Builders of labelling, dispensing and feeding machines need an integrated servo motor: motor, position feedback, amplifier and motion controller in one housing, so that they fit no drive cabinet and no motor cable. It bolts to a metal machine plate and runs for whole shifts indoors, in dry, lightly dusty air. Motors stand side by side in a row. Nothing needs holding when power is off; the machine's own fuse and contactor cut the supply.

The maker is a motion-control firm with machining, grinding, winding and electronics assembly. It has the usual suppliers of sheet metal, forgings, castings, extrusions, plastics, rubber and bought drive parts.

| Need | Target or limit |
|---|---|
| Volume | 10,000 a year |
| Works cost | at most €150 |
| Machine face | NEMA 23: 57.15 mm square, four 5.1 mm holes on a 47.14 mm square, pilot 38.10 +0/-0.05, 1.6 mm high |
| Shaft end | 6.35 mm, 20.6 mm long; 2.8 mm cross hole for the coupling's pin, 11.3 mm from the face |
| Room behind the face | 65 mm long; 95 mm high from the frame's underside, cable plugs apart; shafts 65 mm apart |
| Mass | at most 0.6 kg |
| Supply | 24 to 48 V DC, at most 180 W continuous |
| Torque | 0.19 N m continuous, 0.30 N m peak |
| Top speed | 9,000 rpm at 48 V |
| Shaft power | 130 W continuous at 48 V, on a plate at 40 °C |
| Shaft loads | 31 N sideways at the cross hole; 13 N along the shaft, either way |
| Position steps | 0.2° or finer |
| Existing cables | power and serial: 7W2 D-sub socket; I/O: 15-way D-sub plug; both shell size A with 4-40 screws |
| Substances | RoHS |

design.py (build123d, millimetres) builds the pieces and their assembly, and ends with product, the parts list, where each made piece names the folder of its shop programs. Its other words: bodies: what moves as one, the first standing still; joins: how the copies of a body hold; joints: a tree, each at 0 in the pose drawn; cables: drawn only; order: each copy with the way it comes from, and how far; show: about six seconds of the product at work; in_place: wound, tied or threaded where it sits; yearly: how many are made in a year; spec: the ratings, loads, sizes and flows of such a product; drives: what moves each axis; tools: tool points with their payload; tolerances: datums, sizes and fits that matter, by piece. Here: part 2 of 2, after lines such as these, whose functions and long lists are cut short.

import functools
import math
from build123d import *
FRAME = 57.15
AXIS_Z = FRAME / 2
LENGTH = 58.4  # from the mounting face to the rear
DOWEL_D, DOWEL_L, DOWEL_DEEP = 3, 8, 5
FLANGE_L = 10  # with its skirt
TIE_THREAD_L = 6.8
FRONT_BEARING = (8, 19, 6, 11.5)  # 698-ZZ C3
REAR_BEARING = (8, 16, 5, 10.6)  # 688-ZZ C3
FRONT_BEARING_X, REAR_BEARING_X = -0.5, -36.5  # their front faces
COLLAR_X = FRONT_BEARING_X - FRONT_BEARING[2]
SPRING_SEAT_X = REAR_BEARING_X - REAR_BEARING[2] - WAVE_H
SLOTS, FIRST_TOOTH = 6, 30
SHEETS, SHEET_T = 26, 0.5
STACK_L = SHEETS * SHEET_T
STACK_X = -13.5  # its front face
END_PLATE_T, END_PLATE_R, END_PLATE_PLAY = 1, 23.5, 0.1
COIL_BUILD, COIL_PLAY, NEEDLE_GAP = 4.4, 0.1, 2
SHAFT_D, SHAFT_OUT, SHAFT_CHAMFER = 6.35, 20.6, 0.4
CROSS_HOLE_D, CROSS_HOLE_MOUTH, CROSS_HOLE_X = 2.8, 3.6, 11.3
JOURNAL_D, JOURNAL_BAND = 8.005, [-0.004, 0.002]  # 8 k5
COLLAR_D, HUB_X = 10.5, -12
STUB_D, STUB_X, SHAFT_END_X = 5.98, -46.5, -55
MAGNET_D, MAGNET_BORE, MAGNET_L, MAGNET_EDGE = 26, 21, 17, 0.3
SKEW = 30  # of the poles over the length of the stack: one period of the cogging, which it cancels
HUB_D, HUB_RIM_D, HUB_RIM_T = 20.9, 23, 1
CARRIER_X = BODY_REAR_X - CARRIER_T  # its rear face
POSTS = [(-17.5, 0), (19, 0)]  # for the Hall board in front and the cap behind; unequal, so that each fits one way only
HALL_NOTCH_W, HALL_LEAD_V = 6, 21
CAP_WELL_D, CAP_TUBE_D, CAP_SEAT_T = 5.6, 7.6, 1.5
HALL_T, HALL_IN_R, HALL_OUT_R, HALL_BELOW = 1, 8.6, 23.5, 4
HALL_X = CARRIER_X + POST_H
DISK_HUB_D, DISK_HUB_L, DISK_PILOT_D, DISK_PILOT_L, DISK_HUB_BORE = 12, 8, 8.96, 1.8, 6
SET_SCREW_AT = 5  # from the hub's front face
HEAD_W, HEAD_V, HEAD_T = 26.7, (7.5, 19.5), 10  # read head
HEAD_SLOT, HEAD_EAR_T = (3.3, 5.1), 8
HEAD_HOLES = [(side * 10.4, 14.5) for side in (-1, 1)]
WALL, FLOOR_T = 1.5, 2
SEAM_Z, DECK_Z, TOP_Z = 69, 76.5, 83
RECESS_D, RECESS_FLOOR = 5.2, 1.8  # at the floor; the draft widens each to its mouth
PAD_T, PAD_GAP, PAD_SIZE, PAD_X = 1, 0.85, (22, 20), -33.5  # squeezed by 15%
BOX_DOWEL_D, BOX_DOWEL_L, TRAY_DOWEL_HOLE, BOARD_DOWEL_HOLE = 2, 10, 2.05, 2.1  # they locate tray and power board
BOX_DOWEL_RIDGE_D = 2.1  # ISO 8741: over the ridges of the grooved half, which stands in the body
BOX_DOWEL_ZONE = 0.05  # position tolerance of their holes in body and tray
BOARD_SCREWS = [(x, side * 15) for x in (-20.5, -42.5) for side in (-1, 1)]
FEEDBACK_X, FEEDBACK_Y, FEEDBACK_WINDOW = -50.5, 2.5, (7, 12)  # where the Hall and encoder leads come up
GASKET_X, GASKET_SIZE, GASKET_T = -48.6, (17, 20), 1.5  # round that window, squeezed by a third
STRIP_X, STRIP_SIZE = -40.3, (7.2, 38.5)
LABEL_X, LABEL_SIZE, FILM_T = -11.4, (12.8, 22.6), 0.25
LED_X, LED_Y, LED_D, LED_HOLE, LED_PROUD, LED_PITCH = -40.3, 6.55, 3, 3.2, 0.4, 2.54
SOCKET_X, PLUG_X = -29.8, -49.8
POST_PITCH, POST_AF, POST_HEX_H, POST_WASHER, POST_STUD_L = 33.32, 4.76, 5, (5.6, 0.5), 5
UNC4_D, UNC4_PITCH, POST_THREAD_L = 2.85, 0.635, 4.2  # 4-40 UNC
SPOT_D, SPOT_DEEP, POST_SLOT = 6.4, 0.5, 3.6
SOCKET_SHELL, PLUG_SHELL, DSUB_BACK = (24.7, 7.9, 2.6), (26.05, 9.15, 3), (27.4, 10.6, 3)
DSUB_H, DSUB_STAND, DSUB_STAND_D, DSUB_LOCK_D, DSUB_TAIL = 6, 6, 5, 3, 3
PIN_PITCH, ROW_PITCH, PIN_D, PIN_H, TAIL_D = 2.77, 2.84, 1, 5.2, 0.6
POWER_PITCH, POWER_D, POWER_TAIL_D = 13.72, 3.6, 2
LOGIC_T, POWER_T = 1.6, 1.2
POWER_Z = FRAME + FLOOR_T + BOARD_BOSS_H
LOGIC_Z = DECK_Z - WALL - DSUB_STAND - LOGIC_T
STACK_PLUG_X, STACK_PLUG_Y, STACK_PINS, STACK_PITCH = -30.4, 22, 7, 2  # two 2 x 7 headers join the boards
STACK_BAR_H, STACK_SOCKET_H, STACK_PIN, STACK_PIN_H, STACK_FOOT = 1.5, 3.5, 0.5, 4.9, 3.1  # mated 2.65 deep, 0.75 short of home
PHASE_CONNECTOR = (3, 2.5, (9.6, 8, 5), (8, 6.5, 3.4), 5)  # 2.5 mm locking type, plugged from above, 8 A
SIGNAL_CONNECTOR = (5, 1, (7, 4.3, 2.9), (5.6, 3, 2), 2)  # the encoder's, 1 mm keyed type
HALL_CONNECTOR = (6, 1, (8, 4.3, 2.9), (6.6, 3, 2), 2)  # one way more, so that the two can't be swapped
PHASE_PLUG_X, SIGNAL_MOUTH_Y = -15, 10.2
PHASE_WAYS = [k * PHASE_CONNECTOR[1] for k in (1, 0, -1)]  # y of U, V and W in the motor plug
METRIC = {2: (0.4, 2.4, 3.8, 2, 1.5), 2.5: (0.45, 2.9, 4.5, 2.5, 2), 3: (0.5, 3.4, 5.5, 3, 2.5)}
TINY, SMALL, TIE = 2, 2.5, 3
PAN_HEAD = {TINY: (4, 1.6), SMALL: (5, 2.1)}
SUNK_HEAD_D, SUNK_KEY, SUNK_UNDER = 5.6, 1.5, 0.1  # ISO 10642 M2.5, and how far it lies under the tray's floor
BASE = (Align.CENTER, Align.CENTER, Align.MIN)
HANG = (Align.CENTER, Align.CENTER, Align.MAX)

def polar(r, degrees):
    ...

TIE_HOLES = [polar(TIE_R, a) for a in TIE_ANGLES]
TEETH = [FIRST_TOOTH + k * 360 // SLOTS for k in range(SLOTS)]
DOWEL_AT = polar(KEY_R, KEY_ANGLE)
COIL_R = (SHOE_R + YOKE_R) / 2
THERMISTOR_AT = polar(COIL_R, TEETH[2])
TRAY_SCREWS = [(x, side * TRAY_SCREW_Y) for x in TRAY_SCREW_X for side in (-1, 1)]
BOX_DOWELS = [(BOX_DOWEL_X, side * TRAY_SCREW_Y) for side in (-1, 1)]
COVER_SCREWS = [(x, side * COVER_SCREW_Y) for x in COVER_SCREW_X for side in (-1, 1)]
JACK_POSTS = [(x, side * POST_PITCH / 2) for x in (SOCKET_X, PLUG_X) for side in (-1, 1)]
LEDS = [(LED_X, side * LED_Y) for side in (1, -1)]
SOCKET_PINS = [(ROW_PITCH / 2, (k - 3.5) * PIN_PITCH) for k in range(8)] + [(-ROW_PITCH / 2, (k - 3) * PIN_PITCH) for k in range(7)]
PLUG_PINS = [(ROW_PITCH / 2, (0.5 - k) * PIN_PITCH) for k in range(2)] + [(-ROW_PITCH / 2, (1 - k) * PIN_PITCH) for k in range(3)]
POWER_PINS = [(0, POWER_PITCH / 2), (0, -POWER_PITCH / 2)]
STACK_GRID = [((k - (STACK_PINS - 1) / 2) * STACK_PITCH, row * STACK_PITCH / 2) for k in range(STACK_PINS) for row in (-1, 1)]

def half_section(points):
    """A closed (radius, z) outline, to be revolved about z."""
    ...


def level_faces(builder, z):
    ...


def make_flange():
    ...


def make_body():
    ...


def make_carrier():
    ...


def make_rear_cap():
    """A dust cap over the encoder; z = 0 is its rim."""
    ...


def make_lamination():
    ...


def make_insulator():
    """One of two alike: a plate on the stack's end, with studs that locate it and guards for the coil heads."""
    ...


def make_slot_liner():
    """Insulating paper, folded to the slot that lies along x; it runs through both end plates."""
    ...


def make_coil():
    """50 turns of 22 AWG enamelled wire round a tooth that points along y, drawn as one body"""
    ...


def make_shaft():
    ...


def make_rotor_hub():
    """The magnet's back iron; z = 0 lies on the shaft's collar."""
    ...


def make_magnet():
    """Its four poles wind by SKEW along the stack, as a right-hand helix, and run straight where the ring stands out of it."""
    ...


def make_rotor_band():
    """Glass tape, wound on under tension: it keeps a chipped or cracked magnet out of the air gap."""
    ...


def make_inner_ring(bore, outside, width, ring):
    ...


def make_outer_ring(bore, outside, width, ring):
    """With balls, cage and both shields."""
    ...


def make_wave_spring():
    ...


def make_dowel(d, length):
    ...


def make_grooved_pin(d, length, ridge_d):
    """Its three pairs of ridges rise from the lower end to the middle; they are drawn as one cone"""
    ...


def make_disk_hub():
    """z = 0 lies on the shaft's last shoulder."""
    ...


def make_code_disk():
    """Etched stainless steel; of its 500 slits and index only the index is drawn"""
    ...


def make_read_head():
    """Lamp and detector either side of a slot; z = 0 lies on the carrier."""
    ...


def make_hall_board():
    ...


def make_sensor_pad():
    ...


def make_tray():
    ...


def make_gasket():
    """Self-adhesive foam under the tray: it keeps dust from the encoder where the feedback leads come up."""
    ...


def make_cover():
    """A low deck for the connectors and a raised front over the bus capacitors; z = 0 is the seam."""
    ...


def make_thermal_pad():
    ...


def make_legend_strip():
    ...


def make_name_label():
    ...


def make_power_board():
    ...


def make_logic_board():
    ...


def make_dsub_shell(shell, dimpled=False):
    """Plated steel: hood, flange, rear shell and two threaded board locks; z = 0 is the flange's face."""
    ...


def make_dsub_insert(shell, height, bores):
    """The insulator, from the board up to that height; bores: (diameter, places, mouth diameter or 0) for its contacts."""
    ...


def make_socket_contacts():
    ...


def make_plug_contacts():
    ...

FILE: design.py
def make_jack_post():
    """4-40 female screw lock with its captive washer; z = 0 bears on the cover."""
    washer_d, washer_t = POST_WASHER
    top, corner = washer_t + POST_HEX_H, POST_AF / math.sqrt(3)
    with BuildPart() as post:
        with BuildSketch(Plane.XY.offset(washer_t)):
            RegularPolygon(corner, 6, rotation=30)
        extrude(amount=POST_HEX_H)
        revolve(half_section([(0, 0), (corner + 0.1, 0), (corner + 0.1, top - 0.3), (POST_AF / 2 - 0.1, top), (0, top)]), Axis.Z, mode=Mode.INTERSECT)
        Cylinder(washer_d / 2, washer_t, align=BASE)
        Cylinder(UNC4_D / 2, POST_STUD_L, align=HANG)
        with Locations((0, 0, top)):
            CounterSinkHole(UNC4_D / 2, UNC4_D / 2 + 0.3, POST_THREAD_L, 90)
    return post.part


def make_led():
    """z = 0 is the top of the board that its legs stand in."""
    tip = DECK_Z + FILM_T + LED_PROUD - LOGIC_Z - LOGIC_T
    with BuildPart() as led:
        with Locations((0, 0, tip - 5.2)):
            Cylinder(LED_D / 2, 5.2, align=BASE)
            fillet(led.edges().sort_by(Axis.Z)[-1], LED_D / 2 - 0.05)
            Cylinder(LED_D / 2 + 0.4, 1, align=BASE)
            with GridLocations(LED_PITCH, 0, 2, 1):
                Box(0.5, 0.5, tip - 5.2 + LOGIC_T + 1, align=HANG)
    return led.part


def make_stack_header():
    """Surface-mount pin header; z = 0 lies on the power board."""
    with BuildPart() as header:
        with Locations((0, 0, STACK_PIN)):
            Box(STACK_PINS * STACK_PITCH, 2 * STACK_PITCH, STACK_BAR_H - STACK_PIN, align=BASE)
        with Locations(*STACK_GRID):
            Box(STACK_PIN, STACK_PIN, STACK_PIN_H, align=BASE)
        chamfer(level_faces(header, STACK_PIN_H).edges(), 0.15)  # pointed tips
        with Locations(*[(x, math.copysign((STACK_FOOT + abs(y)) / 2, y)) for x, y in STACK_GRID]):
            Box(STACK_PIN, STACK_FOOT - STACK_PITCH / 2, STACK_PIN - 0.1, align=BASE)
    return header.part


def make_stack_socket():
    """z = 0 lies under the logic board; the openings face down."""
    with BuildPart() as socket:
        Box(STACK_PINS * STACK_PITCH, 2 * STACK_PITCH, STACK_SOCKET_H, align=HANG)
        with Locations(*STACK_GRID):
            Box(STACK_PIN, 0.25, LOGIC_T + 1.2, align=BASE)
        with BuildSketch(Plane.XY.offset(-STACK_SOCKET_H)):
            with Locations(*STACK_GRID):
                Rectangle(0.75, 0.75)
        extrude(amount=STACK_SOCKET_H - 0.3, mode=Mode.SUBTRACT)
        with BuildSketch(Plane.XY.offset(-STACK_SOCKET_H)):
            with Locations(*STACK_GRID):
                Rectangle(1.2, 1.2)
        extrude(amount=0.25, taper=45, mode=Mode.SUBTRACT)  # leads the pin in
    return socket.part


def plug_nose(nose, height):
    """The keyed section of a wire plug, across y: two of its corners are cut off."""
    with BuildSketch(Plane.XZ) as section:
        with Locations((0, height / 2)):
            Rectangle(nose[0], nose[2])
        chamfer(section.vertices().group_by(Axis.Y)[-1], 0.5)
    return section.sketch


def make_wire_socket(ways, pitch, body, nose, grip, upright=False):
    """Surface-mount; its mouth is at y = 0 and faces -y. It lies on z = 0, or stands upright on its back."""
    with BuildPart() as socket:
        Box(*body, align=(Align.CENTER, Align.MIN, Align.MIN))
        extrude(plug_nose(nose, body[2]), amount=nose[1], dir=(0, 1, 0), mode=Mode.SUBTRACT)
        with Locations((0, body[1], 0)):
            with GridLocations(pitch, 0, ways, 1):
                if upright:
                    Box(0.3 * pitch, 0.2, 2.8, align=(Align.CENTER, Align.MAX, Align.CENTER))
                else:
                    Box(0.3 * pitch, 1.4, 0.2, align=BASE)
    return socket.part


def make_wire_plug(ways, pitch, body, nose, grip):
    with BuildPart() as plug:
        extrude(plug_nose(nose, body[2]), amount=nose[1], dir=(0, 1, 0))
        chamfer(plug.faces().sort_by(Axis.Y)[-1].edges(), 0.3)
        with Locations((0, 0, body[2] / 2)):
            Box(nose[0] + 1, grip, nose[2] + 0.2, align=(Align.CENTER, Align.MAX, Align.CENTER))
    return plug.part


# ================================================================ screws
def shank(d, length):
    tip = 0.12 * d
    return [(d / 2, 0), (d / 2, tip - length), (d / 2 - tip, -length), (0, -length)]


def make_cap_screw(d, length):
    _, _, head, high, key = METRIC[d]
    with BuildPart() as screw:
        revolve(half_section([(0, high), (head / 2 - 0.2, high), (head / 2, high - 0.2), (head / 2, 0), *shank(d, length)]), Axis.Z)
        with BuildSketch(Plane.XY.offset(high)):
            RegularPolygon(key / 2, 6, major_radius=False)
        extrude(amount=-0.55 * high, mode=Mode.SUBTRACT)
    return screw.part


def make_pan_screw(d, length):
    head, high = PAN_HEAD[d]
    with BuildPart() as screw:
        revolve(half_section([(0, high), (head / 2, high), (head / 2, 0), *shank(d, length)]), Axis.Z)
        fillet(screw.edges().filter_by(GeomType.CIRCLE).sort_by(Axis.Z)[-1], 0.55 * high)
        with BuildSketch(Plane.XY.offset(high)):
            Rectangle(d, d / 4)
            Rectangle(d / 4, d)
        extrude(amount=-0.6 * high, mode=Mode.SUBTRACT)
    return screw.part


def make_sunk_screw(length):
    with BuildPart() as screw:
        revolve(half_section([(0, 0), (SUNK_HEAD_D / 2, 0), (SMALL / 2, (SMALL - SUNK_HEAD_D) / 2), *shank(SMALL, length)[1:]]), Axis.Z)
        with BuildSketch():
            RegularPolygon(SUNK_KEY / 2, 6, major_radius=False)
        extrude(amount=-1.1, mode=Mode.SUBTRACT)
    return screw.part


def make_set_screw(length):
    with BuildPart() as screw:
        revolve(half_section([(0, 0), *shank(SMALL, length)]), Axis.Z)
        with BuildSketch():
            RegularPolygon(0.65, 6, major_radius=False)
        extrude(amount=-1.2, mode=Mode.SUBTRACT)
    return screw.part


# ================================================================ assembly
def on_axis(x, u=0.0, v=0.0, turn=0.0, back=False):
    """A motor piece at x: its own z along the shaft (back: against it), u across and v up from the axis."""
    return Plane((x, u, AXIS_Z + v), (0, 1, 0), (1, 0, 0)).location * Rot(0, 180 * back, turn)


POWER_TOP = POWER_Z + POWER_T
DSUB_Z = DECK_Z - WALL
PHASE_MOUTH_Z = POWER_TOP + PHASE_CONNECTOR[2][1]
PHASE_PLACE = Plane((PHASE_PLUG_X - PHASE_CONNECTOR[2][2] / 2, 0, PHASE_MOUTH_Z), (0, -1, 0), (1, 0, 0)).location
HALL_PLACE, SIGNAL_PLACE = (Location((FEEDBACK_X, side * SIGNAL_MOUTH_Y, POWER_TOP), (0, 0, 90 - 90 * side)) for side in (1, -1))
SOCKET_PLACE, PLUG_PLACE = Location((SOCKET_X, 0, DSUB_Z)), Location((PLUG_X, 0, DSUB_Z))

if __name__ == "__main__":
    lamination, insulator, liner, coil = make_lamination(), make_insulator(), make_slot_liner(), make_coil()
    dowel, box_dowel = make_dowel(DOWEL_D, DOWEL_L), make_grooved_pin(BOX_DOWEL_D, BOX_DOWEL_L, BOX_DOWEL_RIDGE_D)
    tie_screw, head_screw, cover_screw = make_cap_screw(TIE, 40), make_cap_screw(SMALL, 12), make_cap_screw(SMALL, 6)
    tray_screw, board_screw, hall_screw = make_sunk_screw(6), make_pan_screw(TINY, 4), make_pan_screw(SMALL, 5)
    jack_post, led, stack_header, stack_socket = make_jack_post(), make_led(), make_stack_header(), make_stack_socket()
    front_at, rear_at = on_axis(COLLAR_X), on_axis(REAR_BEARING_X - REAR_BEARING[2])

    assembly = Compound(children=[
        on_axis(0) * make_flange(),  # Flange-1
        on_axis(-FLANGE_L) * make_body(),  # Body-1
        on_axis(CARRIER_X) * make_carrier(),  # Bearing carrier-1
        on_axis(CARRIER_X) * make_rear_cap(),  # Rear cap-1
        *[on_axis(x, *DOWEL_AT) * dowel for x in (DOWEL_DEEP - DOWEL_L - FLANGE_L, CARRIER_X)],  # Dowel
        *[on_axis(CARRIER_X, u, v, back=True) * tie_screw for u, v in TIE_HOLES],  # Tie screw
        *[on_axis(CARRIER_X - CAP_SEAT_T, u, v, back=True) * cover_screw for u, v in POSTS],  # Cover screw
        *[on_axis(STACK_X - STACK_L + k * SHEET_T) * lamination for k in range(SHEETS)],  # Stator lamination
        on_axis(STACK_X) * insulator,  # Stator insulator-1
        on_axis(STACK_X - STACK_L, back=True) * insulator,  # Stator insulator-2
        *[on_axis(STACK_X - STACK_L / 2, turn=tooth - FIRST_TOOTH) * liner for tooth in TEETH],  # Slot liner
        *[on_axis(STACK_X - STACK_L / 2, turn=tooth - 90) * coil for tooth in TEETH],  # Stator coil
        on_axis(0) * make_shaft(),  # Shaft-1
        on_axis(HUB_X) * make_rotor_hub(),  # Rotor hub-1
        on_axis(HUB_X - HUB_RIM_T) * make_magnet(),  # Rotor magnet-1
        on_axis(HUB_X - HUB_RIM_T - MAGNET_EDGE) * make_rotor_band(),  # Rotor band-1
        front_at * make_inner_ring(*FRONT_BEARING),  # Front bearing inner ring-1
        front_at * make_outer_ring(*FRONT_BEARING),  # Front bearing outer ring-1
        rear_at * make_inner_ring(*REAR_BEARING),  # Rear bearing inner ring-1
        rear_at * make_outer_ring(*REAR_BEARING),  # Rear bearing outer ring-1
        on_axis(SPRING_SEAT_X) * make_wave_spring(),  # Wave spring washer-1
        on_axis(HALL_X) * make_hall_board(),  # Hall board-1
        *[on_axis(HALL_X + HALL_T, u, v) * hall_screw for u, v in POSTS],  # Hall board screw
        on_axis(HALL_X + HALL_T, *THERMISTOR_AT, turn=TEETH[2]) * make_sensor_pad(),  # Sensor pad-1
        on_axis(STUB_X) * make_disk_hub(),  # Encoder hub-1
        on_axis(STUB_X - DISK_PILOT_L) * make_code_disk(),  # Encoder disk-1
        Location((STUB_X - SET_SCREW_AT, 0, AXIS_Z - STUB_D / 2 - 3), (180, 0, 0)) * make_set_screw(3),  # Set screw-1
        on_axis(CARRIER_X) * make_read_head(),  # Encoder read head-1
        *[on_axis(CARRIER_X - HEAD_EAR_T, u, v, back=True) * head_screw for u, v in HEAD_HOLES],  # Read head screw
        Location((0, 0, SEAM_Z)) * make_tray(),  # Drive tray-1
        Location((GASKET_X, 0, FRAME - GASKET_T)) * make_gasket(),  # Lead gasket-1
        *[Location((x, y, FRAME - DOWEL_DEEP)) * box_dowel for x, y in BOX_DOWELS],  # Tray dowel
        *[Location((x, y, FRAME + FLOOR_T - SUNK_UNDER)) * tray_screw for x, y in TRAY_SCREWS],  # Tray screw
        Location((PAD_X, 0, POWER_Z - PAD_GAP)) * make_thermal_pad(),  # Thermal pad-1
        Location((0, 0, POWER_Z)) * make_power_board(),  # Power board-1
        *[Location((x, y, POWER_TOP)) * board_screw for x, y in BOARD_SCREWS],  # Board screw
        PHASE_PLACE * make_wire_socket(*PHASE_CONNECTOR, upright=True),  # Motor socket-1
        PHASE_PLACE * make_wire_plug(*PHASE_CONNECTOR),  # Motor plug-1
        HALL_PLACE * make_wire_socket(*HALL_CONNECTOR),  # Hall socket-1
        HALL_PLACE * make_wire_plug(*HALL_CONNECTOR),  # Hall plug-1
        SIGNAL_PLACE * make_wire_socket(*SIGNAL_CONNECTOR),  # Feedback socket-1
        SIGNAL_PLACE * make_wire_plug(*SIGNAL_CONNECTOR),  # Feedback plug-1
        *[Location((STACK_PLUG_X, side * STACK_PLUG_Y, POWER_TOP)) * stack_header for side in (1, -1)],  # Board header
        *[Location((STACK_PLUG_X, side * STACK_PLUG_Y, LOGIC_Z)) * stack_socket for side in (1, -1)],  # Board socket
        Location((0, 0, LOGIC_Z)) * make_logic_board(),  # Logic board-1
        SOCKET_PLACE * make_dsub_shell(SOCKET_SHELL),  # IO socket shell-1
        SOCKET_PLACE * make_dsub_insert(SOCKET_SHELL, DSUB_H, [(PIN_D + 0.2, SOCKET_PINS, 1.9)]),  # IO socket insert-1
        SOCKET_PLACE * make_socket_contacts(),  # IO socket contacts-1
        PLUG_PLACE * make_dsub_shell(PLUG_SHELL, dimpled=True),  # Power plug shell-1
        PLUG_PLACE * make_dsub_insert(PLUG_SHELL, 0, [(PIN_D, PLUG_PINS, 0), (POWER_D, POWER_PINS, 0)]),  # Power plug insert-1
        PLUG_PLACE * make_plug_contacts(),  # Power plug contacts-1
        *[Location((x, y, LOGIC_Z + LOGIC_T)) * led for x, y in LEDS],  # LED
        Location((0, 0, SEAM_Z)) * make_cover(),  # Cover-1
        *[Location((x, y, DECK_Z - SPOT_DEEP)) * jack_post for x, y in JACK_POSTS],  # Jack post
        *[Location((x, y, SEAM_Z + RECESS_FLOOR)) * cover_screw for x, y in COVER_SCREWS],  # Cover screw
        Location((STRIP_X, 0, DECK_Z)) * make_legend_strip(),  # Legend strip-1
        Location((LABEL_X, 0, TOP_Z)) * make_name_label(),  # Name label-1
    ])


# ================================================================ product
def copies(name, count):
    return [f"{name}-{k + 1}" for k in range(count)]


def one_by_one(names, way, travel):
    return [{"put": [name], "from": way, "travel": travel} for name in names]


def made(folder, material, finish, **more):
    return {"folder": folder, "material": material, "finish": finish, **more}


def unit(name, material, finish, grams, **more):
    return {"bought": name, "material": material, "finish": finish, "grams": grams, **more}


def thread(d, pitch, start, end, male=False):
    return {"male": male, "d": d, "pitch": pitch, "from": list(start), "to": list(end)}


FRONT, REAR, UP, DOWN = [1, 0, 0], [-1, 0, 0], [0, 0, 1], [0, 0, -1]
BLACK = "#202329 paint"
LAMINATIONS, LINERS, COILS = copies("Stator lamination", SHEETS), copies("Slot liner", SLOTS), copies("Stator coil", SLOTS)
WIRE_SOCKETS = ["Motor socket-1", "Hall socket-1", "Feedback socket-1"]
IO_SOCKET = ["IO socket shell-1", "IO socket insert-1", "IO socket contacts-1"]
POWER_PLUG = ["Power plug shell-1", "Power plug insert-1", "Power plug contacts-1"]
DA15 = "D-sub socket DA-15, straight board pins, 4-40 board locks, 5 A"
D7W2 = "D-sub plug 7W2, straight board pins, 4-40 board locks, power contacts 20 A"
DSUB_THREADS = [thread(UNC4_D, UNC4_PITCH, (0, side * POST_PITCH / 2, 0), (0, side * POST_PITCH / 2, -POST_STUD_L)) for side in (-1, 1)]
PHASE_WIRE, SIGNAL_WIRE, PHASE_BEND, SIGNAL_BEND = 1.3, 1.8, 4, 5.6
PHASE_RISE = 1.5  # of the leads' arch over the motor plug: slack to lift the plug out of its socket
LINK_WIRE, LINK_R, LINK_LIFT, LINK_TURN = 0.7, 14.5, 2.2, 10  # the winding wire from coil to coil
PHASE_Z, SIGNAL_Z = PHASE_MOUTH_Z + PHASE_CONNECTOR[4], POWER_TOP + SIGNAL_CONNECTOR[2][2] / 2
PHASE_X, COIL_HEAD_X = PHASE_PLUG_X + 2 * PHASE_BEND, STACK_X + END_PLATE_T + COIL_BUILD


def phase_lead(y, tooth, colour):
    """From the head of the coil on that tooth, up through flange and tray, and in an arch down into the motor plug."""
    u, v = polar(COIL_R, tooth)
    start = [COIL_HEAD_X + PHASE_WIRE / 2, u if abs(u) > 1 else y, AXIS_Z + v]
    return {"d": PHASE_WIRE, "finish": colour, "through": [
        ["frame", start, [0.1, -math.cos(math.radians(tooth)), 1]],
        ["frame", [PHASE_X, y, FRAME - 5], UP],
        ["frame", [PHASE_X - 1, y, FRAME + FLOOR_T / 2], UP],  # clear of the window's edge
        ["frame", [PHASE_X, y, PHASE_Z + PHASE_RISE], UP],
        ["frame", [PHASE_X - PHASE_BEND, y, PHASE_Z + PHASE_RISE + PHASE_BEND], REAR],
        ["frame", [PHASE_PLUG_X, y, PHASE_Z + PHASE_RISE], DOWN],
        ["frame", [PHASE_PLUG_X, y, PHASE_Z], DOWN]]}


def coil_link(first, last, end, lift):
    """The winding wire from one coil's head to another's, round the front (end 1) or the rear (-1) of the stator."""
    head = STACK_X - STACK_L / 2 + end * (STACK_L / 2 + END_PLATE_T + COIL_BUILD)
    lane = LINK_R if end > 0 else COIL_R

    def at(x, r, degrees):
        u, v = polar(r, degrees)
        return [x, u, AXIS_Z + v]

    arc = [["frame", at(head + end * lift, lane, a), [0, *polar(1, a + 90)]] for a in range(first + 30, last, 30)]
    return {"d": LINK_WIRE, "finish": "copper", "through": [
        ["frame", at(head, COIL_R - 1, first + LINK_TURN), [end, 0, 0]], *arc, ["frame", at(head, COIL_R - 1, last - LINK_TURN), [-end, 0, 0]]]}


def feedback_lead(side, start, colour):
    """Thin wires in a sleeve, up through cap and tray to the plug on that side."""
    return {"d": SIGNAL_WIRE, "finish": colour, "through": [
        *start,
        ["frame", [FEEDBACK_X, side * FEEDBACK_Y, SIGNAL_Z - SIGNAL_BEND], UP],
        ["frame", [FEEDBACK_X, side * (SIGNAL_MOUTH_Y - SIGNAL_CONNECTOR[4]), SIGNAL_Z], [0, side, 0]]]}


product = {
    "name": "Integrated servo motor, NEMA 23",
    "yearly": 10000,
    "pieces": {
        "Flange": made("flange", "aluminium A380", "aluminium", threads=[
            thread(TIE, METRIC[TIE][0], (u, v, -FLANGE_L), (u, v, TIE_THREAD_L - FLANGE_L)) for u, v in TIE_HOLES]),
        "Body": made("body", "aluminium 6063-T6", "black anodised aluminium"),
        "Bearing carrier": made("bearing_carrier", "aluminium A380", BLACK),
        "Rear cap": made("rear_cap", "PBT-GF30", "black plastic"),
        "Drive tray": made("drive_tray", "aluminium A380", BLACK),
        "Cover": made("cover", "aluminium A380", BLACK),
        "Stator lamination": made("stator_lamination", "electrical steel M400-50A", "steel"),
        "Stator insulator": made("stator_insulator", "PA6-GF30", "white plastic"),
        "Shaft": made("shaft", "stainless steel 303", "stainless steel"),
        "Rotor hub": made("rotor_hub", "free-cutting steel 11SMnPb30", "steel"),
        "Encoder hub": made("encoder_hub", "aluminium 6061-T6", "aluminium"),
        "Thermal pad": made("thermal_pad", "silicone", "light blue rubber"),
        "Sensor pad": made("sensor_pad", "silicone", "light blue rubber"),
        "Lead gasket": made("lead_gasket", "foam", "black rubber"),
        "Legend strip": made("legend_strip", "PC", "#55575b plastic"),
        "Name label": made("name_label", "PC", "#2b2d31 plastic"),
        "Hall board": made("hall_board", "FR4", "green"),
        "Power board": made("power_board", "FR4", "green"),
        "Logic board": made("logic_board", "FR4", "green"),
        "Slot liner": unit("slot liner of aramid paper 0.25, class H, creased and cut to 15", "aramid paper", "#e8dfc4 plastic", 0.1),
        "Stator coil": unit("enamelled copper winding wire 22 AWG (0.64), class F, 50 turns", "copper", "copper", 8.5),
        "Rotor magnet": unit(f"ring magnet 26 x 21 x 17, neodymium N35SH, radial, 4 poles, skewed {SKEW} degrees in {STACK_L:g} mm, right-hand",
                             "neodymium", "nickel", 23.5),
        "Rotor band": unit("banding tape of glass fibre and resin, 0.15, class F", "glass fibre", "#c9b57a plastic", 0.4),
        # both bearings have C3 clearance: the tight seats and the warm stainless shaft take up part of it
        "Front bearing inner ring": {"bought": "BEARING 698", "radial_clearance": "C3"},
        "Front bearing outer ring": {"bought": "BEARING 698", "radial_clearance": "C3"},
        "Rear bearing inner ring": {"bought": "BEARING 688", "radial_clearance": "C3"},
        "Rear bearing outer ring": {"bought": "BEARING 688", "radial_clearance": "C3"},
        "Wave spring washer": unit("wave spring washer, split, clings in a 16 mm bore, 16 x 12 x 0.2, 1.8 free, 30 N at 0.9",
                                   "spring steel", "bright steel", 0.1, flexible=True),
        "Dowel": {"bought": "ISO2338 3x8"},
        "Tray dowel": unit("grooved pin ISO 8741, 2 x 10, half-length reverse taper grooves", "steel", "bright steel", 0.25),
        "Encoder disk": unit("optical code disk 25.4, 500 lines with index", "stainless steel", "stainless steel", 0.6),
        "Encoder read head": unit("optical encoder module, 3 channels, 500 lines, 5 V 60 mA, with lead", "plastic", "black plastic", 4),
        # every screw, the set screw and the jack posts too, goes in with medium threadlocker, which isn't drawn
        "Set screw": {"bought": "ISO4026 M2.5x3"},
        "Tie screw": {"bought": "ISO4762 M3x40"},
        "Cover screw": {"bought": "ISO4762 M2.5x6", "finish": "blackened steel"},
        "Read head screw": {"bought": "ISO4762 M2.5x12"},
        "Tray screw": {"bought": "ISO10642 M2.5x6"},
        "Board screw": {"bought": "ISO7045 M2x4"},
        "Hall board screw": {"bought": "ISO7045 M2.5x5"},
        "Motor socket": unit("wire-to-board connector, upright header, 3 ways, 2.5 mm, locking, 8 A", "plastic", "black plastic", 0.5),
        "Motor plug": unit("wire-to-board connector, crimp housing, 3 ways, 2.5 mm, keyed, 8 A", "plastic", "black plastic", 0.5),
        "Hall socket": unit("wire-to-board connector, header, 6 ways, 1 mm, 1 A, 105 C", "plastic", "white plastic", 0.1),
        "Hall plug": unit("wire-to-board connector, crimp housing, 6 ways, 1 mm, keyed, 1 A, 105 C", "plastic", "white plastic", 0.1),
        "Feedback socket": unit("wire-to-board connector, header, 5 ways, 1 mm, 1 A, 105 C", "plastic", "white plastic", 0.1),
        "Feedback plug": unit("wire-to-board connector, crimp housing, 5 ways, 1 mm, keyed, 1 A, 105 C", "plastic", "white plastic", 0.1),
        "Board header": unit("pin header 2x7, 2 mm pitch, surface-mount, 2 A a pin", "plastic", "black plastic", 0.4),
        "Board socket": unit("pin header, female 2x7, 2 mm pitch, 3.5 mm high, 2 A a pin", "plastic", "black plastic", 0.35),
        "IO socket shell": unit(DA15, "steel", "nickel", 5, threads=DSUB_THREADS),
        "IO socket insert": unit(DA15, "plastic", "#34353a plastic", 2.5),
        "IO socket contacts": unit(DA15, "phosphor bronze", "gold", 1),
        "Power plug shell": unit(D7W2, "steel", "nickel", 5, threads=DSUB_THREADS),
        "Power plug insert": unit(D7W2, "plastic", "#1d2a2e plastic", 1.5),
        "Power plug contacts": unit(D7W2, "brass", "gold", 2.4),
        "Jack post": unit("D-sub screw lock 4-40, hexagon 4.76 x 5, with washer", "brass", "nickel", 1,
                          threads=[thread(UNC4_D, UNC4_PITCH, (0, 0, 0), (0, 0, -POST_STUD_L), male=True)]),
        "LED": unit("LED 3 mm, clear lens, 2 V 10 mA", "epoxy", "clear", 0.15),
    },

    "tolerances": {
        "Shaft": {"features": [{"at": [JOURNAL_D / 2, 0, x - bearing[2] / 2], "size": JOURNAL_BAND}
                               for x, bearing in ((FRONT_BEARING_X, FRONT_BEARING), (REAR_BEARING_X, REAR_BEARING))]},
        "Body": {"features": [{"at": [y, (FRAME - DOWEL_DEEP) / 2, x + FLANGE_L], "size": "H7", "position": BOX_DOWEL_ZONE} for x, y in BOX_DOWELS]},
        "Drive tray": {"features": [{"at": [x, y, FRAME + FLOOR_T / 2 - SEAM_Z], "size": "H11", "position": BOX_DOWEL_ZONE} for x, y in BOX_DOWELS]},
    },
    "bodies": {
        "frame": ["Flange-1"],
        "rotor": ["Shaft-1", "Rotor hub-1", "Rotor magnet-1", "Rotor band-1", "Front bearing inner ring-1", "Rear bearing inner ring-1",
                  "Encoder hub-1", "Encoder disk-1", "Set screw-1"],
    },
    "joins": [
        *[[a, b, "glue"] for a, b in zip(LAMINATIONS, LAMINATIONS[1:])],  # their bonding varnish, cured under pressure
        # toughened epoxy, cured at 80 C: the body shrinks onto the stack as it cools, and doesn't pull away from it when the motor is warm
        *[[sheet, "Body-1", "glue"] for sheet in LAMINATIONS],
        *[[coil, f"Stator insulator-{end}", "tie"] for coil in COILS for end in (1, 2)],  # wound on, then varnished
        ["Rotor hub-1", "Shaft-1", "press"],
        # three beads of elastic adhesive, 3 wide, cured at 70 C: the hub grows with heat without splitting the ring
        ["Rotor magnet-1", "Rotor hub-1", "glue"],
        ["Rotor band-1", "Rotor magnet-1", "tie"],
        ["Front bearing inner ring-1", "Shaft-1", "press"],
        ["Rear bearing inner ring-1", "Shaft-1", "press"],
        # joined and cured with the flange at 80 C: it shrinks onto the ring, and doesn't pull the bond apart when the motor is warm
        ["Front bearing outer ring-1", "Flange-1", "glue"],  # retaining compound: the shaft has no end play but the bearing's own
        ["Dowel-1", "Flange-1", "press"],
        ["Dowel-2", "Bearing carrier-1", "press"],
        *[[name, "Body-1", "press"] for name in copies("Tray dowel", 2)],
        ["Encoder disk-1", "Encoder hub-1", "glue"],
        ["Lead gasket-1", "Drive tray-1", "glue"],
        ["Sensor pad-1", "Hall board-1", "glue"],
        ["Thermal pad-1", "Drive tray-1", "glue"],
        *[[insert, shell, "crimp"] for shell, insert, _ in (IO_SOCKET, POWER_PLUG)],
        # the solder of all three boards, and of the wires in them, is tin-silver-copper SAC305
        *[[name, "Power board-1", "solder"] for name in (*WIRE_SOCKETS, *copies("Board header", 2))],
        *[[name, "Logic board-1", "solder"] for name in (*IO_SOCKET[::2], *POWER_PLUG[::2], *copies("LED", 2), *copies("Board socket", 2))],
        ["Motor plug-1", "Motor socket-1", "press"],  # held by its contacts and a latch that isn't drawn
        *[[f"{lead} plug-1", f"{lead} socket-1", "press"] for lead in ("Hall", "Feedback")],  # held by friction bumps, pulled by hand
        ["Legend strip-1", "Cover-1", "glue"],
        ["Name label-1", "Cover-1", "glue"],
    ],
    "joints": [{"name": "shaft", "type": "hinge", "on": "frame", "moves": "rotor", "at": [0, 0, AXIS_Z], "axis": FRONT}],
    # Sine currents, 0.040 N m for each ampere of amplitude: 4.8 A give the rated torque, 7.6 A the peak.
    # 48 V would give 9600 rpm unloaded, and hold the rated torque up to 8900; the controller allows 9000.
    # 0.61 ohm between two leads: at the rated torque the winding loses 11 W cold and 16 W hot, and reaches 120 C on a machine's plate at 40 C.
    "drives": [{"joint": "shaft", "by": [LAMINATIONS[SHEETS // 2], "Rotor magnet-1"], "rated": 0.19, "peak": 0.3, "speed": 9000 * 6, "brake": False}],
    "tools": [{"on": "Shaft-1", "at": [CROSS_HOLE_X, 0, AXIS_Z], "payload_kg": 3.2}],
    # Rails
    #   VBUS  24 to 48 V, 3.8 A, 6 A peak: contacts A1 (+) and A2 (-) of the 7W2 plug, logic board, 4 + 4 pins of board header 1, bridge
    #   VCTL  the higher of VBUS and pin 15 of the I/O socket (24 to 48 V), each through its own fuse and diode, 0.15 A:
    #         pin 15 keeps the controller alive when VBUS is cut, and neither supply can feed the other
    #   12 V  0.25 A, step-down from VCTL on the power board: gate drivers
    #   5 V   0.45 A, step-down from 12 V on the power board: both processors, serial ports, sensors, 150 mA for the user
    # Loads and sensors
    #   motor    three half bridges of 100 V MOSFETs, motor plug, three leads of 0.35 mm2, two coils in series a phase, star point
    #   current  a shunt in lead U and one in W, read both ways; comparators shut the bridge at 10 A, and at 56.5 V on VBUS
    #   Halls    and the winding's thermistor: controller inputs by both board headers, Hall plug, six-wire lead soldered in the Hall board
    #   encoder  quadrature and index inputs by board header 2, feedback plug, the read head's five-wire lead; buffered to the I/O socket
    #   ports    A to G on the I/O processor: digital or analogue; A and B count steps or an outside encoder, E and F are RS-485 too,
    #            behind a TVS array at the I/O socket
    #   There is no brake, fan or stop button: the machine's fuse and contactor cut VBUS, and the shaft coasts.
    #   Hard braking from speed needs a shunt on the machine's supply; without it the bridge shuts at its voltage limit.
    #   The housing is tied to GND by the jack posts, which bear on bare metal.
    "cables": [
        *[phase_lead(y, tooth, f"{colour} plastic") for y, tooth, colour in zip(PHASE_WAYS, TEETH, ("red", "yellow", "blue"))],
        *[coil_link(TEETH[k], TEETH[k + 3], 1, LINK_LIFT + (LINK_WIRE + 0.1) * k) for k in range(3)],  # opposite coils in series
        *[coil_link(TEETH[k], TEETH[k + 1], -1, LINK_LIFT) for k in (3, 4)],  # the star point
        feedback_lead(1, [["frame", [HALL_X, FEEDBACK_Y, AXIS_Z + HALL_LEAD_V], REAR],
                          ["frame", [FEEDBACK_X + SIGNAL_BEND, FEEDBACK_Y, AXIS_Z + HALL_LEAD_V], REAR],
                          ["frame", [FEEDBACK_X, FEEDBACK_Y, AXIS_Z + HALL_LEAD_V + SIGNAL_BEND], UP]], "grey plastic"),
        feedback_lead(-1, [["frame", [FEEDBACK_X, -FEEDBACK_Y, AXIS_Z + HEAD_V[1]], UP]], "black plastic"),
    ],
    "order": [
        {"group": "stator", "steps": [
            {"put": [LAMINATIONS[0]]},
            *one_by_one(LAMINATIONS[1:], FRONT, 5),
            {"put": ["Stator insulator-1"], "from": FRONT, "travel": 15},
            {"put": ["Stator insulator-2"], "from": REAR, "travel": 15},
            {"put": LINERS, "from": FRONT, "travel": 20},
            {"put": COILS, "in_place": "wound"}]},
        {"group": "wound body", "steps": [
            {"put": ["Body-1"]},
            {"put": copies("Tray dowel", 2), "from": UP, "travel": 10},
            {"put": ["@stator"], "from": FRONT, "travel": 30}]},
        {"group": "rotor", "steps": [
            {"put": ["Shaft-1"]},
            *one_by_one(["Rotor hub-1", "Rotor magnet-1"], REAR, 50),
            {"put": ["Rotor band-1"], "in_place": "wound"},
            # each bearing is pressed on by its inner ring
            {"put": ["Rear bearing inner ring-1", "Rear bearing outer ring-1"], "from": REAR, "travel": 25},
            {"put": ["Front bearing inner ring-1", "Front bearing outer ring-1"], "from": FRONT, "travel": 30}]},
        {"group": "front end", "steps": [{"put": ["Flange-1"]}, *one_by_one(["Dowel-1", "@rotor"], REAR, 40)]},
        {"group": "carrier", "steps": [
            {"put": ["Bearing carrier-1"]},
            *one_by_one(["Dowel-2", "Wave spring washer-1", "Hall board-1", "Sensor pad-1"], FRONT, 15),
            {"put": copies("Hall board screw", 2), "from": FRONT, "travel": 10}]},
        {"group": "code wheel", "steps": [{"put": ["Encoder hub-1"]}, {"put": ["Encoder disk-1"], "from": FRONT, "travel": 5}]},
        {"group": "tray", "steps": [{"put": ["Drive tray-1"]}, {"put": ["Lead gasket-1"], "from": DOWN, "travel": 5}]},
        {"group": "amplifier", "steps": [
            {"put": ["Power board-1"]},
            {"put": [*WIRE_SOCKETS, *copies("Board header", 2)], "from": UP, "travel": 10}]},
        {"group": "logic", "steps": [
            {"put": ["Logic board-1"]},
            {"put": copies("Board socket", 2), "from": DOWN, "travel": 10},
            {"put": copies("LED", 2), "from": UP, "travel": 10},
            {"put": IO_SOCKET, "from": UP, "travel": 15},
            {"put": POWER_PLUG, "from": UP, "travel": 15}]},
        {"put": ["@carrier"]},  # the motor is stacked on it, bearing seat up
        {"put": ["@wound body"], "from": FRONT, "travel": 50},
        # a mandrel through the carrier holds the shaft by its centre hole, so that the magnet isn't pulled onto the stator
        {"put": ["@front end"], "from": FRONT, "travel": 60},
        {"put": copies("Tie screw", 4), "from": REAR, "travel": 45},  # tightened with flange, body and carrier lying on a flat plate
        {"put": ["@code wheel"], "from": REAR, "travel": 15},
        {"put": ["Set screw-1"], "from": DOWN, "travel": 6},
        {"put": ["Encoder read head-1"], "from": UP, "travel": 25},
        {"put": copies("Read head screw", 2), "from": REAR, "travel": 15},
        {"put": ["Rear cap-1"], "from": REAR, "travel": 20},
        {"put": copies("Cover screw", 6)[:2], "from": REAR, "travel": 20},
        {"put": ["@tray"], "from": UP, "travel": 20},  # the three plugs come up through its windows
        {"put": copies("Tray screw", 4), "from": UP, "travel": 20},
        *one_by_one(["Thermal pad-1", "@amplifier"], UP, 20),
        {"put": copies("Board screw", 4), "from": UP, "travel": 20},
        {"put": ["Motor plug-1"], "from": UP, "travel": 8},
        {"put": ["Hall plug-1"], "path": [[0, -4, 0], [0, 0, 15]]},
        {"put": ["Feedback plug-1"], "path": [[0, 4, 0], [0, 0, 15]]},
        *one_by_one(["@logic", "Cover-1"], UP, 20),  # the headers are mated in view, before the cover goes on
        {"put": copies("Cover screw", 6)[2:], "from": UP, "travel": 25},
        {"put": copies("Jack post", 4), "from": UP, "travel": 10},  # they clamp the D-subs to the cover where the headers have put them
        {"put": ["Legend strip-1", "Name label-1"], "from": UP, "travel": 10},
    ],
    "show": [{"move": {"shaft": 90}, "seconds": 1}, {"move": {"shaft": -180}, "seconds": 1.5},
             {"move": {"shaft": 1080}, "seconds": 2.5, "steady": True}, {"move": {"shaft": 1170}, "seconds": 1}],
    "spec": {
        "grams": 450, "volts": 48, "watts": 180,  # watts: drawn from the supply; the shaft is rated 130 W
        "size": [LENGTH + SHAFT_OUT, FRAME, TOP_Z],
        "mates": [["Flange-1", "NEMA 23"]],
        "loads": [{"joint": "shaft", "newton_metres": 0.3},
                  {"on": "Shaft-1", "newtons": 31, "way": DOWN, "at": [CROSS_HOLE_X, 0, AXIS_Z]},
                  {"on": "Shaft-1", "newtons": 13, "way": REAR, "at": [SHAFT_OUT, 0, AXIS_Z]}],
    },
}
